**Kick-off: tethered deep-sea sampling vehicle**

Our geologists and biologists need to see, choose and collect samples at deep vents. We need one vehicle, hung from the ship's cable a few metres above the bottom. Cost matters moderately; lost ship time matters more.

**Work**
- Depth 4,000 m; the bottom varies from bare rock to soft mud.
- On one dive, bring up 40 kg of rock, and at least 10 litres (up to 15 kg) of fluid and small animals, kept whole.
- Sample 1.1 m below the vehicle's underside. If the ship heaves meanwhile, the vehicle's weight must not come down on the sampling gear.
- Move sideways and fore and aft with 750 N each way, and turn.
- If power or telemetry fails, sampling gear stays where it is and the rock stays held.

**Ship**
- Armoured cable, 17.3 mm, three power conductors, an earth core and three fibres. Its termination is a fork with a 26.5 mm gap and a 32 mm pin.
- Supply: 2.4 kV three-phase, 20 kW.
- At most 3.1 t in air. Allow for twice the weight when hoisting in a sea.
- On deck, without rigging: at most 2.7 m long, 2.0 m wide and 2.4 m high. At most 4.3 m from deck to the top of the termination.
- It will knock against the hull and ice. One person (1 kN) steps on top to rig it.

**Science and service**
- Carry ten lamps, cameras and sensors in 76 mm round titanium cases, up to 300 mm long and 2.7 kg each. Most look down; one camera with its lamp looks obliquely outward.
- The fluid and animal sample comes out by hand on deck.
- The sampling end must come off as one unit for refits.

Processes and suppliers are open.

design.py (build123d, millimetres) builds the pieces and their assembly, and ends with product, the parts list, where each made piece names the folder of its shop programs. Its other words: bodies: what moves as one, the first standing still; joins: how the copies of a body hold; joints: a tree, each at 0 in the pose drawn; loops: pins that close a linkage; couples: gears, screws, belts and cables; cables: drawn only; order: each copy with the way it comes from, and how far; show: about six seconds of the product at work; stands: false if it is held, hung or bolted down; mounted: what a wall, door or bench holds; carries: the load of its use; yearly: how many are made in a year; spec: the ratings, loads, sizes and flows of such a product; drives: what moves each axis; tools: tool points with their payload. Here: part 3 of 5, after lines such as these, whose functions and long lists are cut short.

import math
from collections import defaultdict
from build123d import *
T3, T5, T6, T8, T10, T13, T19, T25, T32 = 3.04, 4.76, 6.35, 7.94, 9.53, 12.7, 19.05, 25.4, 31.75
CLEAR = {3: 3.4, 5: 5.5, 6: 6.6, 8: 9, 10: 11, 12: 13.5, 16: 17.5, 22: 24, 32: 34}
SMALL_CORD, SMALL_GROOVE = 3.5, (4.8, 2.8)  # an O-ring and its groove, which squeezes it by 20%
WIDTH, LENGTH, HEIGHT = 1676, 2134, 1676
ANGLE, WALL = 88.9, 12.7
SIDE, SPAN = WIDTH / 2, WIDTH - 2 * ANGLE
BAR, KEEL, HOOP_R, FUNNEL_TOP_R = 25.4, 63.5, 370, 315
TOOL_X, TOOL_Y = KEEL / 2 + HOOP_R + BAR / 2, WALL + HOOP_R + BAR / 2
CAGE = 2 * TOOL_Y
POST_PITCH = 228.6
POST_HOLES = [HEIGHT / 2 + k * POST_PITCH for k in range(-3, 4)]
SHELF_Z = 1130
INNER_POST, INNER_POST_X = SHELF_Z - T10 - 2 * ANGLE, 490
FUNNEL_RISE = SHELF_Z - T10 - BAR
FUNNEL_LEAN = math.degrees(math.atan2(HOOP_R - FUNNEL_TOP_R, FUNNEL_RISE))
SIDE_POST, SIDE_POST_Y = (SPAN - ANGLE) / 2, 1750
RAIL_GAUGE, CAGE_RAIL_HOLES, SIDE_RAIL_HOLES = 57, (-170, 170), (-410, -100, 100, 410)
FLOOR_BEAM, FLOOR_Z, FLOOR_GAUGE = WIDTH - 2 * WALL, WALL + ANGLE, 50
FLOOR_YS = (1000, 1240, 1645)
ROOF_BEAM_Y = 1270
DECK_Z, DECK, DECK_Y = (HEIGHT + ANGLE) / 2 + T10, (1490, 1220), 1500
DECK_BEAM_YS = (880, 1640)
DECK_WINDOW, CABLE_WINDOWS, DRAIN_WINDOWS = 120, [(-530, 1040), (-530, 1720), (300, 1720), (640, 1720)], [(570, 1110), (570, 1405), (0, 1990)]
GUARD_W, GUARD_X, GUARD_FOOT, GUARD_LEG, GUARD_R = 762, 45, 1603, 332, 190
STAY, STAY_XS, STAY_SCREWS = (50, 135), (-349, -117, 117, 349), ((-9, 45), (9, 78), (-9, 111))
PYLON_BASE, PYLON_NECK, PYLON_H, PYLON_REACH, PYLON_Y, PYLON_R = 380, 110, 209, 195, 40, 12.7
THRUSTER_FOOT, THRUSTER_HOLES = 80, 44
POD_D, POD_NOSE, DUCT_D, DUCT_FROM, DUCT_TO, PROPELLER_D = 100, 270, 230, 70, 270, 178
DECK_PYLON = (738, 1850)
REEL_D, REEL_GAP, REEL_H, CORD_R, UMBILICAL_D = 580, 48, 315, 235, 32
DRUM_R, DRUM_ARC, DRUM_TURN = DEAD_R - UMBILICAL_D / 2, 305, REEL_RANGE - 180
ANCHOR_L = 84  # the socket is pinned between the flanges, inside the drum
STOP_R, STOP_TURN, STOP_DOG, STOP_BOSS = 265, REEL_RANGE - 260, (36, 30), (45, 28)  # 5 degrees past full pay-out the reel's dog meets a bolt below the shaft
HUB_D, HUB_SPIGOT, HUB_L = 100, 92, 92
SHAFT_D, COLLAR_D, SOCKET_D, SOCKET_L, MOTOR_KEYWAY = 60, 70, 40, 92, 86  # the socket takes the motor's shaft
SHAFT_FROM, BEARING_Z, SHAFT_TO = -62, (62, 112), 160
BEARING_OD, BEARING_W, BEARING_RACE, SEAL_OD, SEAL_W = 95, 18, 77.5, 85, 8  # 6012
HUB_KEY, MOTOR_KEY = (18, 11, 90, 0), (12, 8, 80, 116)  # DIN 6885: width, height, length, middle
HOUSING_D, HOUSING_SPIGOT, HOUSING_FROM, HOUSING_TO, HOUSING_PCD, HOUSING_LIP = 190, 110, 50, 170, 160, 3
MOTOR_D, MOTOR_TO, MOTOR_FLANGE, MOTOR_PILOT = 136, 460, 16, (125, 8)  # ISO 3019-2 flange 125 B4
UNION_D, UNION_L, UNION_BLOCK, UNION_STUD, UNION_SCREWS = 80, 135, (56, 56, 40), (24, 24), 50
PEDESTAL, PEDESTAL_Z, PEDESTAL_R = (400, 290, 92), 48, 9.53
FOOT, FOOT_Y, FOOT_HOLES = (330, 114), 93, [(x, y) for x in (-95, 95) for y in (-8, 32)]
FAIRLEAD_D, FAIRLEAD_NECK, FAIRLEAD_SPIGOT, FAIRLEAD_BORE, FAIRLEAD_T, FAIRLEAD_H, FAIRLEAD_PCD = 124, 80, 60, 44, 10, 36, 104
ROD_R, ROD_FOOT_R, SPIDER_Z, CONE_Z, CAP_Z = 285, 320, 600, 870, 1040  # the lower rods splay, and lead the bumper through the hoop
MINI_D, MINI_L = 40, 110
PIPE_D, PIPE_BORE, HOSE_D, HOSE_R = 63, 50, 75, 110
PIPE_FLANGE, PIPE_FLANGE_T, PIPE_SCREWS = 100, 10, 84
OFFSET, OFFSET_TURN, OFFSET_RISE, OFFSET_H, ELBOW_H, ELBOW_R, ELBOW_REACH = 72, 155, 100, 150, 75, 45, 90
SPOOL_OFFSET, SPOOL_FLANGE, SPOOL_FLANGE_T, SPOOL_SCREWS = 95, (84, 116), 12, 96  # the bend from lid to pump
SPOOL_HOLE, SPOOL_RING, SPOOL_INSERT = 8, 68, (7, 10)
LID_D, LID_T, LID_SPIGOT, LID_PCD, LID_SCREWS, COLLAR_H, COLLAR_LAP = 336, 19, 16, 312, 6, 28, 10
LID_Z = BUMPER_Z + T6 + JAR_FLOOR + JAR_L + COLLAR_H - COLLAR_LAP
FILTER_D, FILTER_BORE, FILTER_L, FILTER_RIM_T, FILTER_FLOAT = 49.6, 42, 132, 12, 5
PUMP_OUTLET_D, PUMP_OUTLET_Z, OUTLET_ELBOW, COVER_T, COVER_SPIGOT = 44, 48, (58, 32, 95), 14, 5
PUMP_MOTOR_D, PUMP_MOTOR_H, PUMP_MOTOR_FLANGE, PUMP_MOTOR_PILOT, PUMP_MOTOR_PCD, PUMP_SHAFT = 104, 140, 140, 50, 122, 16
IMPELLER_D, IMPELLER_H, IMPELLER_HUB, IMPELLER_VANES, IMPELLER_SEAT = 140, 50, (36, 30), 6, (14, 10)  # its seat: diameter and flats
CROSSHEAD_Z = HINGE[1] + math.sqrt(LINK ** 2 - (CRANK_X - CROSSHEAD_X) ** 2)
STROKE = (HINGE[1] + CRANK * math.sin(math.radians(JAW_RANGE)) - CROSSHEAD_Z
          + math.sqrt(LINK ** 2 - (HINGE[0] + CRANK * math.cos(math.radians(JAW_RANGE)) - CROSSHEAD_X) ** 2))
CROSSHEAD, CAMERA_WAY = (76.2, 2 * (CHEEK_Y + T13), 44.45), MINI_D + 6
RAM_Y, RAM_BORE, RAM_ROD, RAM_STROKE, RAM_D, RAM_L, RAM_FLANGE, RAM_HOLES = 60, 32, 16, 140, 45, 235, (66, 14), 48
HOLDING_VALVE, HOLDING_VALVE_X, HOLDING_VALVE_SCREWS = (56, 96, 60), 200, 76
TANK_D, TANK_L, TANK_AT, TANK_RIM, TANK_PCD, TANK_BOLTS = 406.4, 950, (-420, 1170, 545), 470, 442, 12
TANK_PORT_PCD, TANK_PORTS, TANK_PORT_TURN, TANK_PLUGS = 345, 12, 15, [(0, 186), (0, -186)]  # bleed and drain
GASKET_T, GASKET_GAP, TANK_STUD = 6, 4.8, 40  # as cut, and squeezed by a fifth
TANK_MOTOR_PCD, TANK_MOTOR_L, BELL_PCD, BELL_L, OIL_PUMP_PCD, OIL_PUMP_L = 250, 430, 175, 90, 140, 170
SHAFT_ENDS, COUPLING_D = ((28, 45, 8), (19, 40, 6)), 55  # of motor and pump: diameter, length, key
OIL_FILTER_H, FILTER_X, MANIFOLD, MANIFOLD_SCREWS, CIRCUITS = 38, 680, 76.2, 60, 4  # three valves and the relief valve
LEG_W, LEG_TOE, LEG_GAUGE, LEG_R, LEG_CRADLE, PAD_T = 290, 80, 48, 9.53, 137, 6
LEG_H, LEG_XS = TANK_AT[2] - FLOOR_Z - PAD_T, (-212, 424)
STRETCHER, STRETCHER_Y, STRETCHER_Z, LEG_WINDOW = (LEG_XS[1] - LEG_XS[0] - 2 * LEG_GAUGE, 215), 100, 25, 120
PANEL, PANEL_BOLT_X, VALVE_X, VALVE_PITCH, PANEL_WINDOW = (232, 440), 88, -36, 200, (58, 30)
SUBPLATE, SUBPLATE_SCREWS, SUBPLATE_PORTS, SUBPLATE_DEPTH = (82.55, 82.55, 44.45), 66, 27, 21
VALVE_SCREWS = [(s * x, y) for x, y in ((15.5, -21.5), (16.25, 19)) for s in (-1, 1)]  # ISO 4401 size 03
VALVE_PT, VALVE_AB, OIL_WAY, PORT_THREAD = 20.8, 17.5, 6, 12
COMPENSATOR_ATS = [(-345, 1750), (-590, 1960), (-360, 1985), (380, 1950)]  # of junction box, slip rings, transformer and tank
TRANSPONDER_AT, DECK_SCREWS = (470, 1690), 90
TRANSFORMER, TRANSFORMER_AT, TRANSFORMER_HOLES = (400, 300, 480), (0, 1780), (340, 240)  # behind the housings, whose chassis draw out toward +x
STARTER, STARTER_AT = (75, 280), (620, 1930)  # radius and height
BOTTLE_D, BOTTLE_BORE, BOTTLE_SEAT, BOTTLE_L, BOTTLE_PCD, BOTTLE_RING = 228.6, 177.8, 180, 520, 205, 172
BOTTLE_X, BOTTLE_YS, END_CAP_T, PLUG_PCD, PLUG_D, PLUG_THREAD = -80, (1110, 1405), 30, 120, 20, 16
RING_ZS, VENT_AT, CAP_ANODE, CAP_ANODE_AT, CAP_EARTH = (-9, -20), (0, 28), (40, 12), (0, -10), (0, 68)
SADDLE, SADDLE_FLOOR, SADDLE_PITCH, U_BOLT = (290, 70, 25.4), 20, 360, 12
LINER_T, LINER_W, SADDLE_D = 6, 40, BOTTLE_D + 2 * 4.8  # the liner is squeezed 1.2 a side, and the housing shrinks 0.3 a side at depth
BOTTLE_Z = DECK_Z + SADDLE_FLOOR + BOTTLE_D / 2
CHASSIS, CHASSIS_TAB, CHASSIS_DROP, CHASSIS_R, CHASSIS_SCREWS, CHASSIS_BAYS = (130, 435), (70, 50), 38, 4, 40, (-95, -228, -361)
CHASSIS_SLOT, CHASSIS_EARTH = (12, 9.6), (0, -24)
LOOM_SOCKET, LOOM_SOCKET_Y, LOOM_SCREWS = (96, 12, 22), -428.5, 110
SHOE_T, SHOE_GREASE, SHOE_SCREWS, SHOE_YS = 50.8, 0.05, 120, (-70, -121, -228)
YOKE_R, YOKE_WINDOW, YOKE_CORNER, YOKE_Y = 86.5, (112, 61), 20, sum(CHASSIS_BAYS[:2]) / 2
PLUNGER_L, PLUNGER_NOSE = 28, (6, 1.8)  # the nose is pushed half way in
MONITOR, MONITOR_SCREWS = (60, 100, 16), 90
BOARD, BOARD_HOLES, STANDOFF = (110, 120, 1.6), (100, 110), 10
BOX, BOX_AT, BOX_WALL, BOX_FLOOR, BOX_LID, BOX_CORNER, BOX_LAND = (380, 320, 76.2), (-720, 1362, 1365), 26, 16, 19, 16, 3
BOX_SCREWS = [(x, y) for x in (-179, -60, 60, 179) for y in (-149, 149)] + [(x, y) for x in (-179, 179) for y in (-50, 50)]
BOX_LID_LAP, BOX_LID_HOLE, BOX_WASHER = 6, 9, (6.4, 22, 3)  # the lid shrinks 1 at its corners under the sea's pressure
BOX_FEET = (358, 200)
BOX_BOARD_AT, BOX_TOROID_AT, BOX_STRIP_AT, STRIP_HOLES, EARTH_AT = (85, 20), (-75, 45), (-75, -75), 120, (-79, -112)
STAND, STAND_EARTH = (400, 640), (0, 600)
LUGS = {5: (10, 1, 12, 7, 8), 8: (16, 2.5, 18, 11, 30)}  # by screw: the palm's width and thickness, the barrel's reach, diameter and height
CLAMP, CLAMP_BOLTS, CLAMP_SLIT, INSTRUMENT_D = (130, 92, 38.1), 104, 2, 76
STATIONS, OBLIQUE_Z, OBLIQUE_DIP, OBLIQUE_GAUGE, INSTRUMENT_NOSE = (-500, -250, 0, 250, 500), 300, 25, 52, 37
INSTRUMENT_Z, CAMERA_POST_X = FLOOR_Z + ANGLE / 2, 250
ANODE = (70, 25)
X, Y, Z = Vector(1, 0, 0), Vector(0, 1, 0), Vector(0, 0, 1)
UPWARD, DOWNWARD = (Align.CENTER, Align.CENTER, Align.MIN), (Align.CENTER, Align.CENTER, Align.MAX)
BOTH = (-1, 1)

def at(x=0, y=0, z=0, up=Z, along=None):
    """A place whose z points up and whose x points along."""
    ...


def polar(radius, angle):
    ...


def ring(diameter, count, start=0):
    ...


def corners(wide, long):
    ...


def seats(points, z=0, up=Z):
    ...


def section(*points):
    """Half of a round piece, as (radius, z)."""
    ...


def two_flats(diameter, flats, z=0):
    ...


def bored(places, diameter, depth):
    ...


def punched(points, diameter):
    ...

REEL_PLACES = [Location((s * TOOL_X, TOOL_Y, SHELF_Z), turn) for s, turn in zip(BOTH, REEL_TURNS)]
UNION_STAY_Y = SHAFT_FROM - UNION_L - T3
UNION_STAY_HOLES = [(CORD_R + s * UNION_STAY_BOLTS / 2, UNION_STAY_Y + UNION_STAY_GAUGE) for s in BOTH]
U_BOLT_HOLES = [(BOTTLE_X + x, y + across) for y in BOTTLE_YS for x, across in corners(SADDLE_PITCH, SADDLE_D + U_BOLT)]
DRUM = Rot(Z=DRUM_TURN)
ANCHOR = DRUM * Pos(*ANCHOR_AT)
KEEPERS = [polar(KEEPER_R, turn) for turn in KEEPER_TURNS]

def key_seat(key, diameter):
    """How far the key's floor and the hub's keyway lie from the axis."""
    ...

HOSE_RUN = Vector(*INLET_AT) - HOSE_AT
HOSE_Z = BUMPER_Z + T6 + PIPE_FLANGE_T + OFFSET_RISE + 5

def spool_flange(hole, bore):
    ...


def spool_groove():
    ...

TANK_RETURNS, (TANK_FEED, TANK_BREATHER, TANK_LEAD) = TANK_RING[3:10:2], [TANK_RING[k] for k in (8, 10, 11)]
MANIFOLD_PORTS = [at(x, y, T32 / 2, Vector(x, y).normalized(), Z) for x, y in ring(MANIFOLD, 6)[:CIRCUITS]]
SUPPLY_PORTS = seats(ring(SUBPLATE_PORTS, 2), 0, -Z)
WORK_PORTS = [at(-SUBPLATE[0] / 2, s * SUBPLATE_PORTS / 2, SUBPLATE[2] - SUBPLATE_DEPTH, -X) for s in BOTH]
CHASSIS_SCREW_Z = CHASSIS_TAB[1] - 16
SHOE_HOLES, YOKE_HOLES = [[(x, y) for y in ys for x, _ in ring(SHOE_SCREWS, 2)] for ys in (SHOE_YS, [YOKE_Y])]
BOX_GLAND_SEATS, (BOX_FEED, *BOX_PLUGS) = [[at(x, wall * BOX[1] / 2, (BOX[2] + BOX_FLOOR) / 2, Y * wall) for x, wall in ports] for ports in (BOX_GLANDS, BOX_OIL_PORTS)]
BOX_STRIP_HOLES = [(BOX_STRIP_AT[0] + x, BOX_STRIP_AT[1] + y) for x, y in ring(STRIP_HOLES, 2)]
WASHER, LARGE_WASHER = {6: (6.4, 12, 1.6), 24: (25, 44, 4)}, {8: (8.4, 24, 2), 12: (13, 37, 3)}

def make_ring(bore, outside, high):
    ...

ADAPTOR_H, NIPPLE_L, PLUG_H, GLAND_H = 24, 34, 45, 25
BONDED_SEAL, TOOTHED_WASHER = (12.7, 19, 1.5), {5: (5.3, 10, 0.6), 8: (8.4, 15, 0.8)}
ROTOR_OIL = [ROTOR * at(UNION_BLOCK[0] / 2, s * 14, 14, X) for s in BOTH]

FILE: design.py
def make_umbilical_socket():
    with BuildPart() as part:
        with BuildSketch():
            Circle(20)
            Rectangle(ANCHOR_L, 40, align=(Align.MIN, Align.CENTER))
            punched([(0, 0)], 12.5)
        extrude(amount=REEL_GAP / 2 - 0.2, both=True)
    return part.part


PUMP_MOTOR_LEAD = at(z=PUMP_MOTOR_H + 14)


def make_pump_motor():
    bore, pilot, rim, body = PUMP_SHAFT / 2 + 0.05, PUMP_MOTOR_PILOT / 2 - 0.05, PUMP_MOTOR_FLANGE / 2, PUMP_MOTOR_D / 2
    with BuildPart() as part:
        revolve(section((bore, -12), (pilot, -12), (pilot, 0), (rim, 0), (rim, 10), (body, 10), (body, PUMP_MOTOR_H - 5), (body - 5, PUMP_MOTOR_H),
                        (0, PUMP_MOTOR_H), (0, 60), (bore, 60)))
        with Locations(PUMP_MOTOR_LEAD):
            Cylinder(11, 14, align=DOWNWARD)
        bored(seats(ring(PUMP_MOTOR_PCD, 4, 45), 10), CLEAR[6], 10)
    return part.part


IMPELLER_DROP = COVER_T + COVER_SPIGOT + 3


def make_pump_motor_shaft():
    shaft, seat = PUMP_SHAFT / 2 - 0.01, IMPELLER_HUB[1] - 2
    with BuildPart() as part:
        revolve(section((0, -IMPELLER_DROP - seat - 16), (4.99, -IMPELLER_DROP - seat - 16), (4.99, -IMPELLER_DROP), (shaft, -IMPELLER_DROP), (shaft, 59), (0, 59)))
        extrude(two_flats(*IMPELLER_SEAT, -IMPELLER_DROP), -seat)
    return part.part


RAM_PORTS = [(RAM_D / 2 + 12, 0, z) for z in (45, RAM_L - 25)]
RAM_DROP = SPIDER_Z + T10 - CROSSHEAD_Z - CROSSHEAD[2] / 2


def make_ram():  # the lips meet before the piston reaches its end
    with BuildPart() as part:
        Box(RAM_FLANGE[0], RAM_FLANGE[0], RAM_FLANGE[1], align=UPWARD)
        Cylinder(RAM_D / 2, RAM_L, align=UPWARD)
        Cylinder(RAM_ROD / 2 + 8, T10, align=DOWNWARD)
        with Locations(*[at(*port, X) for port in RAM_PORTS]):
            Cylinder(11, 18, align=DOWNWARD)
        bored([at(z=30)], RAM_ROD + 0.1, 30 + T10)
        bored([at(z=55 + STROKE)], RAM_BORE, 25 + RAM_STROKE)
        bored(seats(corners(RAM_HOLES, RAM_HOLES), RAM_FLANGE[1]), CLEAR[8], RAM_FLANGE[1])
    return part.part


def make_ram_rod():
    tip = -RAM_DROP - CROSSHEAD[2] - 18
    with BuildPart() as part:
        revolve(section((0, tip), (6, tip), (6, -RAM_DROP), (RAM_ROD / 2, -RAM_DROP), (RAM_ROD / 2, 30), (RAM_BORE / 2 - 0.05, 30), (RAM_BORE / 2 - 0.05, 55), (0, 55)))
    return part.part


VALVE_FEEDS, VALVE_CLOSERS = [[at(x, s * 14, HOLDING_VALVE[2] + 14) for s in BOTH] for x in (14, -14)]
VALVE_OPENERS = [at(-HOLDING_VALVE[0] / 2 - 14, s * 20, RAM_PORTS[0][2], -X) for s in BOTH]


def make_holding_valve():  # it keeps the jaws shut, and lets off the sea bed's pressure on the way up
    with BuildPart() as part:
        Box(*HOLDING_VALVE, align=UPWARD)
        with Locations(*VALVE_FEEDS, *VALVE_CLOSERS, *VALVE_OPENERS):
            Cylinder(9, 14, align=DOWNWARD)
        with Locations(*[at(HOLDING_VALVE[0] / 2, s * 20, HOLDING_VALVE[2] / 2, X) for s in BOTH]):
            Cylinder(12, 30, align=UPWARD)  # cartridges
        bored(seats(ring(HOLDING_VALVE_SCREWS, 2, 90), HOLDING_VALVE[2]), CLEAR[6], HOLDING_VALVE[2])
    return part.part


TERMINAL_BOX = Location((*polar(135, TANK_PORT_TURN), 120), TANK_PORT_TURN)


def make_tank_motor():
    with BuildPart() as part:
        revolve(section((0, 0), (142, 0), (142, 30), (118, 40), (118, TANK_MOTOR_L - 40), (102, TANK_MOTOR_L), (0, TANK_MOTOR_L)))
        with Locations((0, 0, TANK_MOTOR_L / 2)), PolarLocations(122, 16):
            Box(16, 5, TANK_MOTOR_L - 110)
        bored(seats(ring(TANK_MOTOR_PCD, 4), 0, -Z), 12, 24)
        with Locations(TERMINAL_BOX):
            Box(50, 80, 80, align=UPWARD)
        bored(seats(ring(BELL_PCD, 4, 45), TANK_MOTOR_L), 10, 22)
        bored([at(z=TANK_MOTOR_L)], SHAFT_ENDS[0][0] + 0.1, TANK_MOTOR_L / 2 + 1)
    return part.part


def keyed_end(place, diameter, length, key, play=0, mode=Mode.ADD):
    """A shaft's end with its key, or the bore for it."""
    with Locations(place):
        Cylinder(diameter / 2 + play, length, align=UPWARD, mode=mode)
        with Locations((0, 0, 0 if play else 5)):
            Box(diameter / 2 + 0.4 * key + play, key + play, length - (0 if play else 10), align=(Align.MIN, Align.CENTER, Align.MIN), mode=mode)


def make_tank_motor_shaft():
    with BuildPart() as part:
        with Locations((0, 0, TANK_MOTOR_L)):
            Cylinder(SHAFT_ENDS[0][0] / 2, TANK_MOTOR_L / 2, align=DOWNWARD)
        keyed_end(at(z=TANK_MOTOR_L), *SHAFT_ENDS[0])
    return part.part


COUPLING_SCREWS = [at(0, COUPLING_D / 2, z, Y) for z in (BELL_L / 3, 2 * BELL_L / 3)]


def make_coupling():
    with BuildPart() as part:
        with Locations((0, 0, BELL_L / 2)):
            Cylinder(COUPLING_D / 2, BELL_L - 6)
        for place, end in zip((at(z=1), at(z=BELL_L - 1, up=-Z)), SHAFT_ENDS):
            keyed_end(place, *end, 0.02, Mode.SUBTRACT)
        bored(COUPLING_SCREWS, 8, COUPLING_D / 2)
    return part.part


def make_bell_housing():
    with BuildPart() as part:
        with BuildSketch():
            Circle(100)
            punched(ring(BELL_PCD, 4, 45), CLEAR[10])
        extrude(amount=14)
        with BuildSketch(Plane.XY.offset(BELL_L)):
            SlotOverall(170, 110)
            punched(ring(OIL_PUMP_PCD, 2), 10)
        extrude(amount=-20)
        Cylinder(54, BELL_L, align=UPWARD)
        Hole(45)
        bored([at(0, 55, BELL_L / 2 - 3, Y)], 54, 25)  # the way to the set screws
    return part.part


def make_oil_pump():
    with BuildPart() as part:
        with BuildSketch():
            SlotOverall(170, 110)
            punched(ring(OIL_PUMP_PCD, 2), CLEAR[10])
        extrude(amount=14)
        Cylinder(55, OIL_PUMP_L, align=UPWARD)
        with Locations(at(0, 50, 130, Y)):
            Cylinder(28, 110, align=UPWARD)  # suction strainer
        bored([at(up=-Z)], 44.1, 120)
        with Locations((0, 0, OIL_PUMP_L)):
            Cylinder(9, 14, align=UPWARD)  # outlet
    return part.part


def make_oil_pump_rotor():
    with BuildPart() as part:
        Cylinder(22, 119.8, align=UPWARD)
        keyed_end(at(up=-Z), *SHAFT_ENDS[1])
    return part.part


FILTER_INLET = at(*polar(58, -120), OIL_FILTER_H / 2, Vector(*polar(1, -120)), Z)


def make_oil_filter():  # its bowl unscrews toward the sled's open side, and an O-ring seals on the manifold
    with BuildPart() as part:
        Cylinder(44, OIL_FILTER_H, align=UPWARD)
        with Locations(at(z=OIL_FILTER_H / 2, up=Vector(*polar(1, -60)), along=Z)):
            Cylinder(18, 145, align=UPWARD)
        with Locations(FILTER_INLET):
            Cylinder(9, 18, align=DOWNWARD)
        bored(seats(ring(MANIFOLD_SCREWS, 2, 90), OIL_FILTER_H), CLEAR[8], OIL_FILTER_H)
    return part.part


VALVE_H, VALVE_L = 46, 170


def make_valve():
    with BuildPart() as part:
        Box(46, 66, VALVE_H, align=UPWARD)
        with Locations(at(z=VALVE_H / 2, up=Y)):
            Cylinder(19, VALVE_L)
        with Locations((0, 0, VALVE_H)):
            Cylinder(9, 14, align=UPWARD)
        bored(seats(VALVE_SCREWS, VALVE_H), CLEAR[5], VALVE_H)
        bored(seats(VALVE_SCREWS, VALVE_H), 9.5, 9)
    return part.part


def make_relief_valve():
    with BuildPart() as part:
        Box(50, 84, 40, align=UPWARD)
        with Locations(at(0, 42, 20, Y)):
            Cylinder(13, 45, align=UPWARD)
        bored(seats(ring(SUBPLATE_SCREWS, 2, 90), 0, -Z), 6, 14)
        bored(SUPPLY_PORTS, 14, PORT_THREAD)
    return part.part


SMALL_COMPENSATOR, MIDDLE_COMPENSATOR, LARGE_COMPENSATOR = (75, 400), (105, 500), (135, 560)  # radius and height
LEVEL_PLUG, TRANSPONDER_H, TRANSPONDER_PLUG = at(0, -90, LARGE_COMPENSATOR[1]), 420, at(0, -90, 130, -Y)


def deck_unit(*outline):
    with BuildPart() as part:
        revolve(section((0, 0), *outline, (0, outline[-1][1])))
        bored(seats(ring(DECK_SCREWS, 2), 0, -Z), 10, 24)
    return part.part


def make_compensator(body, high):
    return deck_unit((body, 0), (body, 150), (body + 15, 150), (body + 15, 180), (body, 180), (body, high - 40), (body / 3, high - 25), (body / 3, high))


def make_tank_compensator():
    with BuildPart() as part:
        add(make_compensator(*LARGE_COMPENSATOR))
        with Locations(LEVEL_PLUG):
            Cylinder(10, 40, align=DOWNWARD)
    return part.part


STARTER_GLANDS = seats(ring(84, 3, -90), STARTER[1] + 25)  # out, in, control


def make_starter():
    with BuildPart() as part:
        add(deck_unit((STARTER[0], 0), STARTER))
        with Locations(*STARTER_GLANDS):
            Cylinder(12, 25, align=DOWNWARD)
    return part.part


def make_transponder():
    with BuildPart() as part:
        add(deck_unit((62, 0), (62, TRANSPONDER_H - 80), (42, TRANSPONDER_H - 70), (42, TRANSPONDER_H - 20), (25, TRANSPONDER_H)))
        with Locations(TRANSPONDER_PLUG):
            Cylinder(10, 35, align=DOWNWARD)
    return part.part


# ---------------------------------------------------------------- Pipework

def pipe(path, outside, bore, flanged=False):
    with BuildPart() as part:
        if flanged:
            with BuildSketch():
                Circle(PIPE_FLANGE / 2)
                Circle(outside / 2, mode=Mode.SUBTRACT)
                punched(ring(PIPE_SCREWS, 2, 90), CLEAR[6])
            extrude(amount=PIPE_FLANGE_T)
        with BuildSketch():
            Circle(outside / 2)
            Circle(bore / 2, mode=Mode.SUBTRACT)
        sweep(path=path)
    return part.part


def quarter_turn(rise, radius, reach):
    with BuildLine(Plane.XZ) as path:
        Line((0, 0), (0, rise - radius))
        RadiusArc((0, rise - radius), (radius, rise), radius)
        Line((radius, rise), (reach, rise))
    return path.wire()


def make_offset_bend():
    low, high = PIPE_FLANGE_T, PIPE_FLANGE_T + OFFSET_RISE
    with BuildLine(Plane.XZ) as path:
        Line((0, 0), (0, low))
        first = TangentArc((0, low), (OFFSET / 2, (low + high) / 2), tangent=(0, 1))
        TangentArc(first @ 1, (OFFSET, high), tangent=first % 1)
        Line((OFFSET, high), (OFFSET, OFFSET_H))
    return pipe(path.wire(), PIPE_D, PIPE_BORE, flanged=True)


SPOOL_Z = LID_Z + LID_T + FILTER_FLOAT + FILTER_RIM_T
SPOOL_H = SPIDER_Z - SPOOL_Z


def make_outlet_bend():  # an O-ring seals each of its flat ends; with the filter pushed down it slides out sideways
    low, high = SPOOL_FLANGE_T, SPOOL_H - SPOOL_FLANGE_T
    with BuildLine(Plane.XZ) as path:
        first = TangentArc((0, low), (SPOOL_OFFSET / 2, SPOOL_H / 2), tangent=(0, 1))
        TangentArc(first @ 1, (SPOOL_OFFSET, high), tangent=first % 1)
    with BuildPart() as part:
        with BuildSketch(Plane.XY.offset(low)):
            Circle(PIPE_D / 2)
            Circle(PIPE_BORE / 2, mode=Mode.SUBTRACT)
        sweep(path=path.wire())
        for x, z in ((0, 0), (SPOOL_OFFSET, high)):
            extrude(Pos(x, 0, z) * spool_flange(SPOOL_HOLE, PIPE_BORE), SPOOL_FLANGE_T)
        extrude(Pos(SPOOL_OFFSET, 0, SPOOL_H) * spool_groove(), -SMALL_GROOVE[1], mode=Mode.SUBTRACT)
    return part.part


def make_inlet_elbow():
    return pipe(quarter_turn(ELBOW_H, ELBOW_R, ELBOW_REACH), PIPE_D, PIPE_BORE, flanged=True)

def make_outlet_elbow():
    return pipe(quarter_turn(*OUTLET_ELBOW), PUMP_OUTLET_D - 0.1, PUMP_OUTLET_D - 6)


HOSE_RISE, HOSE_RIB, HOSE_RIB_PITCH, HOSE_CUFF = LID_Z + LID_T + ELBOW_H - HOSE_Z, (4, 2), 14, 44  # ribs: wide and high


def make_suction_hose():
    path = quarter_turn(HOSE_RISE, HOSE_R, HOSE_RUN.length - ELBOW_R - 5)
    spots = [run / path.length for run in range(HOSE_CUFF, round(path.length) - HOSE_CUFF - 10, HOSE_RIB_PITCH)]
    with BuildPart() as part:
        add(pipe(path, HOSE_D, PIPE_D))
        with Locations(*[at(*(path @ spot), path % spot, Y) for spot in spots]):
            add(make_ring(HOSE_D - 4, HOSE_D + 2 * HOSE_RIB[1], HOSE_RIB[0]))
    return part.part


# ---------------------------------------------------------------- Electrical units and instruments

TRANSFORMER_GLANDS = [(x, y, TRANSFORMER[2] + 25) for x, y in corners(240, 120)]  # 2.4 kV, oil, 300 V, 400 V


def make_transformer():
    wide, long, high = TRANSFORMER
    with BuildPart() as part:
        with BuildSketch():
            RectangleRounded(wide, long, 20)
        extrude(amount=high)
        with Locations((0, 0, high)):
            Box(wide + 30, long + 30, 20, align=DOWNWARD)
        with Locations((0, 0, high / 2)), GridLocations(50, 1, 7, 1):
            Box(5, long + 30, high - 90)
        with Locations(*TRANSFORMER_GLANDS):
            Cylinder(14, 25, align=DOWNWARD)
        bored(seats(corners(*TRANSFORMER_HOLES), 0, -Z), 12, 24)
    return part.part


def make_u_bolt():
    reach, leg = (SADDLE_D + U_BOLT) / 2, BOTTLE_Z - DECK_Z + T10 + 20
    with BuildPart() as part:
        with BuildLine(Plane.XZ):
            Line((-reach, -leg), (-reach, 0))
            ThreePointArc((-reach, 0), (0, reach), (reach, 0))
            Line((reach, 0), (reach, -leg))
        with BuildSketch(Plane((-reach, 0, -leg))):
            Circle(U_BOLT / 2)
        sweep()
    return part.part


def make_module(high):
    with BuildPart() as part:
        with BuildSketch():
            Rectangle(*BOARD[:2])
            punched(corners(*BOARD_HOLES), CLEAR[3])
        extrude(amount=3)
        Box(BOARD_HOLES[0] - 12, BOARD[1], high, align=UPWARD)
    return part.part


def make_insulation_monitor():
    wide, long, high = MONITOR
    with BuildPart() as part:
        Box(wide, long, 3, align=UPWARD)
        Box(wide, MONITOR_SCREWS - 12, high, align=UPWARD)
        bored(seats(ring(MONITOR_SCREWS, 2, 90), 3), CLEAR[3], 3)
    return part.part


def make_loom_socket():  # with its plug; it lies in the housing's mouth, and takes all leads of the far cap
    with BuildPart() as part:
        Box(LOOM_SCREWS + 12, LOOM_SOCKET[1], 3, align=UPWARD)
        Box(*LOOM_SOCKET, align=UPWARD)
        bored(seats(ring(LOOM_SCREWS, 2), 3), CLEAR[3], 3)
    return part.part


def make_toroid():
    with BuildPart() as part:
        Cylinder(55, 42, align=UPWARD)
        fillet(part.edges().filter_by(GeomType.CIRCLE), 10)
        Hole(CLEAR[5] / 2)
    return part.part


def make_lug(size):  # its barrel is bent up
    wide, thick, reach, barrel, high = LUGS[size]
    with BuildPart() as part:
        with BuildSketch():
            SlotCenterPoint((reach / 2, 0), (0, 0), wide)
            punched([(0, 0)], CLEAR[size])
        extrude(amount=thick)
        with Locations((reach, 0)):
            Cylinder(barrel / 2, high, align=UPWARD)
    return part.part


def make_terminal_strip():
    with BuildPart() as part:
        Box(STRIP_HOLES + 14, 30, 6, align=UPWARD)
        Box(99, 30, 22, align=UPWARD)  # shroud
        bored(seats([(16 * (k - 2.5), 0) for k in range(6)], 22), 7, 16)
        bored(seats(ring(STRIP_HOLES, 2), 6), CLEAR[3], 6)
    return part.part


INSTRUMENT_L = {"Lamp": 150, "Camera": 230, "Altimeter": 190, "CTD": 290, "Redox probe": 220}


def make_instrument(name):
    body, long = INSTRUMENT_D / 2, INSTRUMENT_L[name]
    nose = {"Lamp": [(0, 4), (34, 4), (34, 0), (43, 0), (43, 14), (body, 16)], "Camera": [(0, 0), (14, 2), (26, 8), (30, 8), (30, 3), (42, 3), (42, 15), (body, 16)],
            "Altimeter": [(0, 0), (body - 4, 0), (body, 4)]}.get(name, [(0, -8), (6, -8), (6, 12), (body - 6, 12), (body - 6, -10), (body, -10)])
    with BuildPart() as part:
        revolve(section(*nose, (body, long - 34), (body - 4, long - 30), (10, long - 30), (10, long), (0, long)))
    return part.part


MINI_THREAD = 32


def make_tool_camera():
    with BuildPart() as part:
        revolve(section((0, MINI_THREAD), (8, MINI_THREAD), (8, 0), (MINI_D / 2, 0), (MINI_D / 2, -MINI_L), (15, -MINI_L), (15, 3 - MINI_L), (0, 3 - MINI_L)))
    return part.part


# ---------------------------------------------------------------- Where each copy goes, and in which order
# Screws and pins that have no lock nut go in with threadlocker, except in plastics; stainless on aluminium or zinc is bedded in jointing paste.

PLACES, BODIES, JOINS, ORDER = defaultdict(list), defaultdict(list, frame=[]), [], []


def listed(things):
    return list(things) if isinstance(things, (list, tuple)) else [things]


def numbers(vector):
    return [round(v, 4) + 0.0 for v in vector]


class Bench:
    """Steps of assembly about one origin. A bench with a name is built aside, and then fitted as one."""

    def __init__(self, name=None, origin=Location(), body="frame"):
        self.name, self.origin, self.body, self.steps = name, origin, body, [] if name else ORDER

    def point(self, x, y, z):
        return numbers((self.origin * Pos(x, y, z)).position)

    def way(self, way, place=Location()):
        frame = self.origin * place
        return numbers((frame * Pos(*way)).position - frame.position)

    def step(self, copies, how):
        self.steps.append({"put": copies, **(how if self.steps else {})})

    def place(self, piece, place, body=None):
        PLACES[piece].append(self.origin * place)
        BODIES[body or self.body].append(f"{piece}-{len(PLACES[piece])}")
        return BODIES[body or self.body][-1]

    def put(self, piece, places, travel=0, way=None, body=None, in_place=None, back=False, via=(), **joins):
        """Copies come from way, or along their own z (back: against it), after the moves of via; each is joined to the copies named."""
        copies, ways = [], defaultdict(list)
        for place in listed(places):
            copies.append(self.place(piece, place, body))
            ways[tuple(self.way(way) if way else self.way(-Z if back else Z, place))].append(copies[-1])
            JOINS.extend([copies[-1], other, how] for how, others in joins.items() for other in listed(others))
        for direction, together in ways.items():
            how = {"path": [numbers(Vector(direction) * travel), *map(numbers, via)]} if via else {"from": list(direction), "travel": travel}
            self.step(together, {"in_place": in_place} if in_place else how)
        return copies if isinstance(places, list) else copies[0]

    def unit(self, place, travel, **bodies):
        """The fixed and the moving part of a bought unit."""
        copies = [self.place(piece.replace("_", " "), place, body) for piece, body in bodies.items()]
        self.step(copies, {"from": self.way(Z, place), "travel": travel})
        return copies

    def fit(self, group, way=Z, travel=0, path=None, **words):
        ORDER.insert(sum("group" in step for step in ORDER), {"group": group.name, "steps": group.steps})
        self.step([f"@{group.name}"], {"path": [self.way(move) for move in path], **words} if path else {"from": self.way(way), "travel": travel})

    def washers(self, size, places, large=True):
        """Washers spread a screw's load on plastic; their seats are given back."""
        self.put(f"{'Large washer' if large else 'Washer'} M{size}", places, 5)
        return [place * Pos(Z=(LARGE_WASHER if large else WASHER)[size][2]) for place in places]

    def screw(self, kind, size, length, places, grip=None, via=(), nut_via=()):
        """Screws on their seats; through a grip, each takes a lock nut."""
        copies = self.put(f"{kind} M{size}x{length}", places, length + 3, via=via)
        if grip:
            self.put(f"Nut M{size}", [place * at(z=-grip, up=-Z) for place in listed(places)], length - grip + 3, via=nut_via)
        return copies


def on(place, places):
    return [place * other for other in places]


def lay(x, y, z, first, second):
    """An angle by the middle of its heel and the ways of its legs."""
    return at(x, y, z, first.cross(second), first)


def instrument(bench, name, face):
    """An instrument in its slit clamp; the face's y points away from the leg that carries it."""
    clamp = bench.put("Instrument clamp", face * Pos(Y=CLAMP[1] / 2), 100, back=True)
    bench.put(name, face * Pos(0, CLAMP[1] / 2, -INSTRUMENT_NOSE), INSTRUMENT_L[name] + 20, back=True, clamp=clamp)
    bench.washers(8, [face * at(s * CLAMP_BOLTS / 2, CLAMP[1], 0, Y) for s in BOTH])
    bench.screw("Screw", 8, 120, [face * at(s * CLAMP_BOLTS / 2, -WALL, 0, -Y) for s in BOTH], CLAMP[1] + WALL + LARGE_WASHER[8][2],
                [bench.way(Z * 150, face)])


def thruster(bench, name, place):
    case, propeller = bench.unit(place, 160, Thruster="frame", Propeller=name)
    bench.screw("Screw", 8, 25, on(place, seats(corners(THRUSTER_HOLES, THRUSTER_HOLES), -THRUSTER_FOOT - T10, -Z)))
    bench.put("Duct band", place * at(DUCT_FROM + 18, up=X), in_place="opened", clamp=case)
    THRUSTERS[name] = (case, propeller, numbers(place.position), bench.way(X, place))


def guard_mounts(bench, end, rail):
    """The stays and the pylon at one end of the roof; the end's y points inboard."""
    bench.put("Guard stay", [end * at(GUARD_X + x, T10, HEIGHT, -Y) for x in STAY_XS], 40, Z, weld=rail)
    bench.put("Pylon", end * at(0, PYLON_Y, HEIGHT + PYLON_H, Y, -X), 140, Z, weld=rail)


def board(bench, piece, place):
    holes = corners(*BOARD_HOLES)
    bench.put("Standoff", on(place, seats(holes)), 10)
    copy = bench.put(piece, place * Pos(Z=STANDOFF), 70)
    bench.screw("Screw", 3, 6, on(place, seats(holes, STANDOFF + BOARD[2])))
    return copy


def earth_stud(bench, place, size=5, sheet=0):
    """A lug on bare metal, with a nut behind sheet; the end of its barrel is given back."""
    _, thick, reach, _, high = LUGS[size]
    lug, washer = {5: ("Earth lug", "Toothed washer"), 8: ("Bond lug", "Toothed washer M8")}[size]
    bench.put(lug, place, 70)
    bench.put(washer, place * Pos(Z=thick), 70)
    thick += TOOTHED_WASHER[size][2]
    bench.screw("Screw", size, 12 if sheet or size == 8 else 8, [place * Pos(Z=thick)], sheet and thick + sheet)
    return place * at(reach, 0, high)


THRUSTERS = {}
MIDDLE, MAIN_Y, MID_Z, POST_X = HEIGHT / 2, (CAGE + LENGTH) / 2, DECK_Z - T10, SIDE - ANGLE / 2
NEAR_END, FAR_END = Location(), Location((0, LENGTH, 0), 180)
sled = Bench()

# Main frame: MIG fillets and bevelled butts, galvanised afterwards
front = [sled.put("Joint post", lay(-SIDE, CAGE, MIDDLE, X, Y))]
sill = sled.put("End rail", lay(0, CAGE, 0, Z, Y), 100, X, weld=front)
front.append(sled.put("Joint post", lay(SIDE, CAGE, MIDDLE, -X, Y), 100, X, weld=sill))
bottom = [sled.put("Side rail", lay(s * SIDE, MAIN_Y, 0, Z, -X * s), 100, Y, weld=post) for s, post in zip(BOTH, front)]
far = [sled.put("Right post", lay(-SIDE, LENGTH, MIDDLE, -Y, X), 100, Y, weld=bottom[0]),
       sled.put("Left post", lay(SIDE, LENGTH, MIDDLE, -X, -Y), 100, Y, weld=bottom[1])]
heel = sled.put("End rail", lay(0, LENGTH, 0, Z, -Y), 100, Y, weld=far)
sole = sled.put("Floor plate", Location(), 100, weld=[*bottom, heel])
beams = []
for y in reversed(FLOOR_YS):
    beams.insert(0, sled.put("Floor beam", lay(0, y, FLOOR_Z, -Z, Y), 100, Z, weld=[*bottom, sole]))
    if y > FLOOR_YS[0]:
        sled.put("Knee", at(WALL - SIDE, y, WALL + T10, -Z, X), 100, Z, weld=[beams[0], bottom[0]])
        sled.put("Knee", at(SIDE - WALL, y, WALL, Z, -X), 100, Z, weld=[beams[0], bottom[1]])
for y, beam in zip(FLOOR_YS[::2], beams[::2]):
    sled.put("Instrument rail", at(0, y + WALL / 2, INSTRUMENT_Z, X, Z), 100, Z, weld=beam)
lookouts = sled.put("Camera post", [FAR_END * lay(s * CAMERA_POST_X, 0, ANGLE + SIDE_POST / 2, -X * s, Y) for s in BOTH], 100, Z, weld=heel)
waist = []
for s, rail, ends in zip(BOTH, bottom, zip(front, far)):
    post = sled.put("Side post", lay(s * SIDE, SIDE_POST_Y, ANGLE + SIDE_POST / 2, Y, -X * s), 100, Z, weld=rail)
    waist.append(sled.put("Side rail", lay(s * SIDE, MAIN_Y, MID_Z, -Z, -X * s), 100, X * s, weld=[*ends, post]))
joists = sled.put("End rail", [lay(0, DECK_BEAM_YS[0], MID_Z, -Z, Y), lay(0, DECK_BEAM_YS[1], MID_Z, -Z, -Y)], 100, Z, weld=waist)
joists.append(sled.put("End rail", lay(0, LENGTH, MID_Z, -Z, -Y), 100, Y, weld=[*far, *lookouts]))
deck = sled.put("Deck", at(z=MID_Z), 100, weld=joists)
sled.put("Pylon", [at(s * DECK_PYLON[0], DECK_PYLON[1], MID_Z - PYLON_H, -X * s, Y * s) for s in BOTH], 100, -Z, weld=deck)
stand = sled.put("Box stand", at(*BOX_AT[:2], DECK_Z, X), 100, Z, weld=deck)
sled.put("Knee", [at(BOX_AT[0] + T10, BOX_AT[1] + T10 / 2 + s * (STAND[0] / 2 - 30), DECK_Z, -Y) for s in BOTH], 200, X, weld=[deck, stand])
eaves = []
for s, rail, ends in zip(BOTH, waist, zip(front, far)):
    post = sled.put("Side post", lay(s * SIDE, SIDE_POST_Y, MID_Z + SIDE_POST / 2, Y, -X * s), 100, Z, weld=rail)
    eaves.append(sled.put("Side rail", lay(s * SIDE, MAIN_Y, HEIGHT, -Z, -X * s), 100, Z, weld=[*ends, post]))
sled.put("Toe rail", lay(0, CAGE, HEIGHT, -Z, Y), 100, Z, weld=front)
sled.put("End rail", lay(0, ROOF_BEAM_Y, HEIGHT, -Z, Y), 100, Z, weld=eaves)
sled.put("Guard rail", lay(0, LENGTH - 2 * GUARD_R - T6, HEIGHT, -Z, -Y), 100, Z, weld=eaves)
guard_mounts(sled, FAR_END, sled.put("Guard rail", lay(0, LENGTH, HEIGHT, -Z, -Y), 100, Z, weld=far))

# Dry housings
BOTTLES = [at(BOTTLE_X, y, BOTTLE_Z, X) for y in BOTTLE_YS]
END_CAPS = [Pos(Z=BOTTLE_L / 2), Location((0, 0, -BOTTLE_L / 2), (0, 180, 0))]
CHASSIS_PLACE = END_CAPS[0] * at(0, -CHASSIS_DROP, -END_CAP_T, Y, -X)
ODD_PLUGS = {"control": {9: "Fibre"}, "power": {0: "Motor", 1: "Power", 6: "Link", 7: "Motor", 8: "Motor", 9: "Motor", 11: "Motor"}}  # by port; the rest carry 24 V and data
MONITOR_PLACE, HOUSING_LUGS = CHASSIS_PLACE * at(y=CHASSIS_BAYS[2], up=-Z), []
for name, origin, bays in zip(ODD_PLUGS, BOTTLES, (("Fibre multiplexer", "Attitude sensor"), ("Thruster drive", "Converter"))):
    bottle = Bench(f"{name} housing", origin)
    bottle.put("Bottle", Location())
    for end, place in enumerate(END_CAPS):
        cap = Bench(f"{name} cap {end + 1}", origin)
        cap.put("End cap", place)
        cap.put("Bottle O-ring", [place * Pos(Z=z) for z in RING_ZS], in_place="opened")  # stretched over the spigot
        cap.put("Port plug", place * at(*VENT_AT, END_CAP_T), 15)
        for k, seat in enumerate(seats(ring(PLUG_PCD, 6), END_CAP_T), 6 * end):
            cap.put(f"{ODD_PLUGS[name].get(k, 'Bulkhead')} plug", place * seat, 20)
        cap.put("Cap anode", place * at(*CAP_ANODE_AT, END_CAP_T), 50)  # on a spot that is masked from the anodising
        cap.screw("Screw", 6, 25, [place * at(*CAP_ANODE_AT, END_CAP_T + CAP_ANODE[1])])
        if name == "power":  # on a spot that is masked, like the threads that join cap and tube
            HOUSING_LUGS.append(earth_stud(cap, place * at(*CAP_EARTH, -END_CAP_T, -Z, -X)))
        if end == 0:
            cap.put("Chassis", CHASSIS_PLACE, 30, -Z)
            cap.put("Shoulder screw", [CHASSIS_PLACE * at(s * CHASSIS_SCREWS / 2, 0, CHASSIS_SCREW_Z, -Y) for s in BOTH], 20)
            if name == "power":
                HOUSING_LUGS.append(earth_stud(cap, CHASSIS_PLACE * at(*CHASSIS_EARTH, T3), sheet=T3))
                cap.put("Insulation monitor", MONITOR_PLACE, 30)
                cap.screw("Screw", 3, 6, on(MONITOR_PLACE, seats(ring(MONITOR_SCREWS, 2, 90), 3)))
            for y in SHOE_YS:
                cap.put("Heat shoe", place * Pos(Z=y - END_CAP_T), 30, -Y)
            cap.screw("Screw", 3, 8, on(CHASSIS_PLACE, seats(SHOE_HOLES, T3)))
            for unit, y in zip(bays, CHASSIS_BAYS):
                cap.put(unit, CHASSIS_PLACE * Pos(0, y, T3), 30)
                cap.screw("Screw", 3, 6, on(CHASSIS_PLACE * Pos(Y=y), seats(corners(*BOARD_HOLES), T3 + 3)))
            board(cap, "Controller board", CHASSIS_PLACE * Pos(0, CHASSIS_BAYS[2], T3))
            cap.put("Loom socket", CHASSIS_PLACE * Pos(0, LOOM_SOCKET_Y, T3), 30)
            cap.screw("Screw", 3, 6, on(CHASSIS_PLACE * Pos(Y=LOOM_SOCKET_Y), seats(ring(LOOM_SCREWS, 2), T3 + 3)))
            yoke = place * Pos(Z=YOKE_Y - END_CAP_T)
            cap.put("Chassis yoke", yoke, 130, Y)
            cap.screw("Screw", 3, 8, on(CHASSIS_PLACE, seats(YOKE_HOLES, 0, -Z)))
            cap.put("Spring plunger", yoke * at(y=BOTTLE_BORE / 2 - PLUNGER_NOSE[1], up=Y), 35)
        bottle.fit(cap, -Z if end else Z, 40 if end else BOTTLE_L)
        bottle.screw("Screw", 6, 45, on(place, seats(ring(BOTTLE_PCD, 6, 30), END_CAP_T)))
    bottle.put("Bottle liner", [Pos(Z=(s * SADDLE_PITCH - LINER_W) / 2) for s in BOTH], in_place="wound")
    xs, y = [BOTTLE_X + s * SADDLE_PITCH / 2 for s in BOTH], origin.position.Y
    sled.put("Bottle saddle", [at(x - SADDLE[2] / 2, y, DECK_Z, X) for x in xs], 100, Z)
    sled.fit(bottle, path=[Z * 10, X * 1400])
    sled.put("U-bolt", [at(x, y, BOTTLE_Z, Z, Y) for x in xs], 290)
sled.put("Nut M12", seats(U_BOLT_HOLES, MID_Z, -Z), 110)

# Junction box
box = Bench("junction box", at(*BOX_AT, -X, -Y))
box.put("Junction box", Location())
box.put("Gland", BOX_GLAND_SEATS, 15)
box.put("Adaptor", BOX_FEED, 15)
box.put("Port plug", BOX_PLUGS, 15)  # bleed and drain
board(box, "Fuse board", Pos(*BOX_BOARD_AT, BOX_FLOOR))
box.put("Toroid", Pos(*BOX_TOROID_AT, BOX_FLOOR), 70)
box.screw("Screw", 5, 50, [at(*BOX_TOROID_AT, BOX_FLOOR + 42)])
box.put("Terminal strip", Pos(*BOX_STRIP_AT, BOX_FLOOR), 70)
box.screw("Screw", 3, 12, seats(BOX_STRIP_HOLES, BOX_FLOOR + 6))
BOX_LUG = earth_stud(box, Pos(*EARTH_AT, BOX_FLOOR))
box.put("Box seal", Pos(Z=BOX[2] - SMALL_GROOVE[1] / 2), 20)
box.put("Box lid", Pos(Z=BOX[2]), 20)
box.put("Lid washer", seats(BOX_SCREWS, BOX[2] + BOX_LID), 5)  # the lid creeps under their rubber as it shrinks
box.screw("Screw", 6, 35, seats(BOX_SCREWS, BOX[2] + BOX_LID + BOX_WASHER[2]))
sled.fit(box, -X, 150)
sled.screw("Screw", 8, 25, on(box.origin, seats(corners(*BOX_FEET), -T10, -Z)))
FRAME_LUG = earth_stud(sled, PLACES["Box stand"][0] * at(*STAND_EARTH, T10), 8)  # both ends of the bond are painted over

# Deck units
sled.put("Transformer", at(*TRANSFORMER_AT, DECK_Z), 550, Y)
sled.screw("Bolt", 12, 30, on(Pos(*TRANSFORMER_AT), seats(corners(*TRANSFORMER_HOLES), MID_Z, -Z)), via=[Z * -120])
sled.put("Grommet", seats(CABLE_WINDOWS, MID_Z), in_place="opened")  # folded in
sled.put("Transponder", at(*TRANSPONDER_AT, DECK_Z), 550, Y)
COMPENSATOR_KINDS = [*[("Compensator", SMALL_COMPENSATOR)] * 2, ("Transformer compensator", MIDDLE_COMPENSATOR), ("Tank compensator", LARGE_COMPENSATOR)]
for (piece, _), point in zip(COMPENSATOR_KINDS, COMPENSATOR_ATS):
    sled.put(piece, at(*point, DECK_Z), 500, Y)
sled.put("Motor starter", at(*STARTER_AT, DECK_Z), 300, Y)
sled.screw("Bolt", 10, 30, [at(x + dx, y, MID_Z, -Z) for x, y in [*COMPENSATOR_ATS, TRANSPONDER_AT, STARTER_AT] for dx, _ in ring(DECK_SCREWS, 2)], via=[Z * -120])
ANODE_ROWS = [[(s * (SIDE - RAIL_GAUGE), MAIN_Y + y) for y in SIDE_RAIL_HOLES] for s in BOTH]
for row in ANODE_ROWS:
    sled.put("Anode", seats(row, MID_Z), 40, via=[Y * 40])
    sled.screw("Bolt", 8, 50, seats(row, MID_Z + ANODE[1]), ANODE[1] + WALL, [Z * 40], [Z * -80])

# Thrusters
for s, name in zip(BOTH, ("left thruster", "right thruster")):
    thruster(sled, name, at(s * (DECK_PYLON[0] - GUARD_R + PYLON_Y), DECK_PYLON[1], MID_Z - PYLON_H - THRUSTER_FOOT, -Z, Y))
thruster(sled, "far thruster", at(0, LENGTH - GUARD_R, HEIGHT + PYLON_H + THRUSTER_FOOT))

# Instruments: eight look down from 100 above the floor, and a camera and its lamp look out of the far end
INSTRUMENTS = [(name, at(x, y, INSTRUMENT_Z, Z, -X))
               for y, row in ((FLOOR_YS[0], ("Lamp", None, "Camera", None, "Lamp")), (FLOOR_YS[2], ("Lamp", "CTD", "Altimeter", "Redox probe", "Lamp")))
               for x, name in zip(STATIONS, row) if name]
OBLIQUE = Vector(0, *polar(1, OBLIQUE_DIP))
INSTRUMENTS += [(name, FAR_END * at(s * CAMERA_POST_X, OBLIQUE_GAUGE, OBLIQUE_Z, OBLIQUE, (X * s).cross(OBLIQUE))) for s, name in zip(BOTH, ("Lamp", "Camera"))]
for name, face in INSTRUMENTS:
    instrument(sled, name, face)

# Hydraulic power unit
TANK_MOUTH, DRIVE_END = at(TANK_L + T10 + GASKET_GAP, up=X), at(z=-TANK_MOTOR_L, up=-Z)
tank, lid = Bench("oil tank", Pos(*TANK_AT)), Bench("tank lid", Pos(*TANK_AT) * TANK_MOUTH)
shell = tank.put("Tank shell", Location())
tank.put("Tank end", at(up=-X), 30, weld=shell)
tank.put("Tank flange", at(TANK_L, up=X), 30, weld=shell)
legs = tank.put("Tank leg", [at(x - s * LEG_GAUGE - TANK_AT[0], 0, -LEG_H, X * s, -Y * s) for s, x in zip(BOTH, LEG_XS)], 100, -Z, weld=shell)
tank.put("Tank stretcher", [at(sum(LEG_XS) / 2 - TANK_AT[0], s * STRETCHER_Y, STRETCHER_Z + STRETCHER[1] / 2 - LEG_H, Y * s) for s in BOTH], 60, weld=legs)
tank.put(f"Stud M8x{TANK_STUD}", on(TANK_MOUTH, seats(ring(TANK_PCD, TANK_BOLTS), TANK_STUD - T10 - GASKET_GAP)), 15)
tank.put("Tank gasket", TANK_MOUTH * Pos(Z=-(GASKET_T + GASKET_GAP) / 2), 40)
lid.put("Tank lid", Location())
lid.unit(at(up=-Z), 30, Tank_motor="frame", Tank_motor_shaft="oil pump")
lid.put("Bonded seal", seats(ring(TANK_MOTOR_PCD, 4), T13), 5)
lid.screw("Bolt", 12, 30, seats(ring(TANK_MOTOR_PCD, 4), T13 + BONDED_SEAL[2]))
lid.put("Coupling", DRIVE_END, 50, body="oil pump")
lid.put("Bell housing", DRIVE_END, BELL_L + 5)
lid.screw("Screw", 10, 30, on(DRIVE_END, seats(ring(BELL_PCD, 4, 45), 14)))
lid.unit(DRIVE_END * Pos(Z=BELL_L), 50, Oil_pump="frame", Oil_pump_rotor="oil pump")
lid.screw("Screw", 10, 30, on(DRIVE_END, seats(ring(OIL_PUMP_PCD, 2), BELL_L + 14)))
lid.put("Set screw M8x12", [DRIVE_END * seat * Pos(Z=(end[0] - COUPLING_D) / 2 + 12) for seat, end in zip(COUPLING_SCREWS, SHAFT_ENDS)], 50, body="oil pump")
lid.put("Through adaptor", at(*TANK_FEED, T13), NIPPLE_L + 5)
lid.put("Adaptor", seats([*TANK_RETURNS, TANK_BREATHER], T13), 15)
lid.put("Port plug", seats(TANK_PLUGS, T13), 15)
lid.put("Power plug", at(*TANK_LEAD, T13), 20)
tank.fit(lid, X, 740)  # with the tank stood on its end, and the lid hung from a hoist
tank.put("Nut M8", on(TANK_MOUTH, seats(ring(TANK_PCD, TANK_BOLTS), T13)), 20)
TANK_FEET = [(x, y + FLOOR_GAUGE) for x in LEG_XS for y in FLOOR_YS[:2]]
sled.put("Tank pad", seats(TANK_FEET, FLOOR_Z), 30)
sled.fit(tank, X, 1300)
for s, feet in zip(BOTH, (TANK_FEET[:2], TANK_FEET[2:])):  # the lock nuts are drawn up until the pads give a sixth
    sled.screw("Bolt", 16, 50, seats(feet, FLOOR_Z + PAD_T + T6), PAD_T + T6 + WALL, [X * s * 150], [Y * 70, X * s * 100, Z * 150])
FILTER = at(FILTER_X, FLOOR_YS[1] + FLOOR_GAUGE, FLOOR_Z, Z, Y)
sled.put("Oil filter", FILTER, 30)
sled.put("Manifold", FILTER * Pos(Z=OIL_FILTER_H), 30)
sled.screw("Screw", 8, 100, on(FILTER, seats(ring(MANIFOLD_SCREWS, 2, 90), OIL_FILTER_H + T32)), OIL_FILTER_H + T32 + WALL, nut_via=[Y * 70, Z * 150])
sled.put("Adaptor", on(FILTER * Pos(Z=OIL_FILTER_H), MANIFOLD_PORTS), 15, via=[Z * 100])

# Tool cage, welded and galvanised like the main frame
cage = Bench("tool cage")
near = [cage.put("Left post", lay(-SIDE, 0, MIDDLE, X, Y))]
kerbs = [cage.put("Long flat", at(0, WALL / 2, ANGLE / 2, X, Z), 100, X, weld=near)]
near.append(cage.put("Right post", lay(SIDE, 0, MIDDLE, Y, -X), 100, X, weld=kerbs))
rear = []
for s, post in zip(BOTH, near):
    flat = cage.put("Short flat", at(s * (SIDE - WALL / 2), TOOL_Y, ANGLE / 2, Y, Z), 100, Y, weld=post)
    rear.append(cage.put("Joint post", lay(s * SIDE, CAGE, MIDDLE, -X * s, -Y), 100, Y, weld=flat))
kerbs.append(cage.put("Long flat", at(0, CAGE - WALL / 2, ANGLE / 2, X, Z), 100, Y, weld=rear))
keel = cage.put("Keel", at(0, TOOL_Y, BAR / 2, Y), 100, Z, weld=kerbs)
hoops = cage.put("Hoop", [at(s * TOOL_X, TOOL_Y, BAR / 2) for s in BOTH], 100, weld=[*kerbs, keel])
props = cage.put("Inner post", [lay(s * (INNER_POST_X + ANGLE / 2), CAGE - WALL, ANGLE + INNER_POST / 2, -X * s, Y) for s in BOTH], 100, Z, weld=kerbs[1])
props.append(cage.put("Back post", at(0, CAGE - WALL, ANGLE + INNER_POST / 2), 100, weld=kerbs[1]))
ledge = cage.put("Long flat", at(0, CAGE - WALL / 2, SHELF_Z - T10 - ANGLE / 2, X, Z), 100, Z, weld=[*rear, *props])
king = cage.put("Centre post", at(z=MIDDLE), 100, -Y, weld=kerbs[0])
funnel = []
for s, hoop in zip(BOTH, hoops):
    rods = [Location((s * TOOL_X, TOOL_Y, 0), 90 * k) * Location(((HOOP_R + FUNNEL_TOP_R) / 2, 0, BAR + FUNNEL_RISE / 2), (0, -FUNNEL_LEAN, 0)) for k in range(4)]
    funnel += cage.put("Funnel rod", rods, 100, Z, weld=hoop)
cage.put("Shelf", at(z=SHELF_Z - T10), 600, weld=[ledge, king, *funnel])
cage.put("Long flat", at(0, CAGE - WALL / 2, HEIGHT - ANGLE / 2, X, Z), 100, Z, weld=rear)
for s, ends in zip(BOTH, zip(near, rear)):
    cage.put("Cage rail", lay(s * SIDE, TOOL_Y, HEIGHT, -Z, -X * s), 100, Z, weld=ends)
guard_mounts(cage, NEAR_END, cage.put("Guard rail", lay(0, 0, HEIGHT, -Z, Y), 100, Z, weld=[*near, king]))
for s in BOTH:
    cage.put("Handle", at(s * POST_X, 0, sum(POST_HOLES[:2]) / 2, -Y, Z), 30)
    cage.screw("Bolt", 12, 30, [at(s * POST_X, WALL, z, Y) for z in POST_HOLES[:2]])

# Reels
TOOLS = ("suction", "grab")
SPINDLE, KEEPER_Z = at(CORD_R, 0, REEL_H, Y), PEDESTAL_Z - T6
UNION, UNION_PARTS = at(z=SHAFT_FROM, up=-Z, along=-X), {"suction": ("Slip_ring", "Slip_ring_rotor"), "grab": ("Rotary_union", "Union_rotor")}
for tool, origin in zip(TOOLS, REEL_PLACES):
    turning = f"{tool} reel"
    winch, reel, bay = Bench(f"{tool} winch", origin), Bench(turning, origin * SPINDLE, turning), Bench(origin=origin)
    bay.steps = cage.steps
    foot = winch.put("Pedestal foot", at(CORD_R, FOOT_Y))
    pedestal = winch.put("Pedestal", at(CORD_R, PEDESTAL_Z, T10 + PEDESTAL[0] / 2, Y, Z), 30, Z, weld=foot)
    winch.put("Stop boss", at(CORD_R, PEDESTAL_Z + T6, REEL_H - STOP_R, Y), 30, weld=pedestal)
    housing = winch.put("Bearing housing", SPINDLE, 100)
    keeper = Bench(f"{tool} keeper", origin * SPINDLE)
    arms = keeper.put("Keeper plate", Pos(Z=KEEPER_Z))
    keeper.put("Keeper bar", seats(KEEPERS, PEDESTAL_Z), 20, back=True, weld=arms)
    winch.fit(keeper, -Y, 30)
    winch.screw("Bolt", 12, 35, on(SPINDLE, seats(ring(HOUSING_PCD, 4, 45), KEEPER_Z, -Z)))
    winch.put("Lip seal", SPINDLE * Pos(Z=HOUSING_FROM + HOUSING_LIP), 130, press=housing)
    races = [winch.unit(SPINDLE * Pos(Z=BEARING_Z[0]), 120, Bearing_outer="frame", Bearing_inner=turning)]
    shaft = winch.put("Reel shaft", SPINDLE, SHAFT_TO - HOUSING_FROM + 20, body=turning, back=True, press=races[0][1])
    winch.put("Inner spacer", SPINDLE * Pos(Z=BEARING_Z[0] + BEARING_W), 100, body=turning)
    winch.put("Outer spacer", SPINDLE * Pos(Z=BEARING_Z[0] + BEARING_W), 100)
    races.append(winch.unit(SPINDLE * Pos(Z=BEARING_Z[1]), 70, Bearing_outer="frame", Bearing_inner=turning))
    JOINS.append([races[1][1], shaft, "press"])
    winch.put("Shaft nut", SPINDLE * Pos(Z=BEARING_Z[1] + BEARING_W), 50, body=turning)
    winch.put("Outer spacer", SPINDLE * Pos(Z=BEARING_Z[1] + BEARING_W), 50)  # the motor's pilot shuts it in
    winch.put("Hub key", SPINDLE * at(key_seat(HUB_KEY, SHAFT_D)[0], 0, HUB_KEY[3], X, Z), 15, body=turning)
    hub = reel.put("Reel hub", Location())
    cheek = reel.put("Reel flange", Pos(Z=REEL_GAP / 2), 30, weld=hub)
    reel.put("Stop dog", Rot(Z=STOP_TURN) * Pos(STOP_R, 0, REEL_GAP / 2 + T5 + T10 / 2), 30, weld=cheek)
    drum = reel.put("Reel drum", DRUM, 80, -Z, weld=cheek)  # its tabs are TIG-welded in their slots from outside, and dressed flush
    reel.put("Reel flange", Pos(Z=-REEL_GAP / 2 - T5), 30, back=True, weld=[hub, drum])
    reel.put("Umbilical socket", ANCHOR, REEL_D / 2, Vector(*polar(1, DRUM_TURN)))
    reel.screw("Bolt", 12, 75, ANCHOR * Pos(Z=REEL_GAP / 2 + T5), REEL_GAP + 2 * T5)
    winch.fit(reel, -Y, 115)
    winch.put("Shaft nut", SPINDLE * at(z=-HUB_L / 2, up=-Z), 20, body=turning)
    cage.fit(winch, path=[Y * -40, Z * 650])
    bay.screw("Bolt", 12, 35, on(Pos(CORD_R, FOOT_Y), seats(FOOT_HOLES, T10)), 2 * T10, [bay.way(Y * 120)], [X * 40])
    bay.unit(SPINDLE, SOCKET_L + 15, Reel_motor="frame", Reel_motor_output=turning)
    bay.screw("Screw", 12, 40, on(SPINDLE, seats(ring(HOUSING_PCD, 4, 45), HOUSING_TO + MOTOR_FLANGE)))
    bay.unit(SPINDLE * UNION, UNION_STUD[1] + 5, **dict(zip(UNION_PARTS[tool], ("frame", turning))))
    if tool == "grab":
        bay.put("Adaptor", on(SPINDLE * UNION, ROTOR_OIL), 15, body=turning)
    bay.put("Union stay", at(CORD_R, UNION_STAY_Y, 0, Y), 50, back=True)
    bay.screw("Bolt", 8, 25, seats(UNION_STAY_HOLES, T3), T3 + T10)
    bay.screw("Screw", 6, 12, on(SPINDLE * UNION, seats(ring(UNION_SCREWS, 2, 90), UNION_L + T3)))
    bay.put("Fairlead pad", Location(), 14)
    bay.put("Fairlead", Pos(Z=T10), 14)
    bay.put("Buffer", Pos(Z=-T10), 30, back=True)
    bay.screw("Screw", 8, 45, seats(ring(FAIRLEAD_PCD, 4, 45), T10 + FAIRLEAD_T))
sled.fit(cage, -Y, 260)
thruster(sled, "near thruster", at(0, GUARD_R, HEIGHT + PYLON_H + THRUSTER_FOOT))

# Valve panels share the bolts that join cage and main frame
PANELS = [at(s * (POST_X - PANEL_BOLT_X), CAGE - WALL, sum(POST_HOLES[k:k + 2]) / 2, -Y, X * s) for s, k in ((-1, 5), (1, 5), (1, 3))]
SUBPLATE_PLACES = [Pos(VALVE_X, s * VALVE_PITCH / 2, T6) for s in BOTH]

for number, origin in enumerate(PANELS, 1):
    panel = Bench(f"valve panel {number}", origin)
    panel.put("Valve panel", Location())
    for place in SUBPLATE_PLACES if number == 2 else SUBPLATE_PLACES[:1]:
        panel.put("Subplate" if number < 3 else "Relief valve", place, 30)
        panel.screw("Screw", 6, 16, on(place, seats(ring(SUBPLATE_SCREWS, 2, 90), -T6, -Z)))
        panel.put("Adaptor", on(place, SUPPLY_PORTS + WORK_PORTS if number < 3 else SUPPLY_PORTS), 20)
        if number < 3:
            panel.put("Valve", place * Pos(Z=SUBPLATE[2]), 30)
            panel.screw("Screw", 5, 45, on(place, seats(VALVE_SCREWS, SUBPLATE[2] + VALVE_H - 9)))
    sled.fit(panel, -Y, 40 if number < 3 else 120)
    sled.screw("Bolt", 12, 50, on(origin, seats([(PANEL_BOLT_X, s * POST_PITCH / 2) for s in BOTH], T6)), T6 + 2 * WALL)
sled.screw("Bolt", 12, 45, [at(s * POST_X, CAGE - WALL, z, -Y) for s, count in zip(BOTH, (5, 3)) for z in POST_HOLES[:count]], 2 * WALL)


def tool_camera(bench, x, y, z, thick, travel=40):
    bench.put("Tool camera", at(x, y, z), travel, back=True)
    bench.put("Nut M16", at(x, y, z + thick), 30)
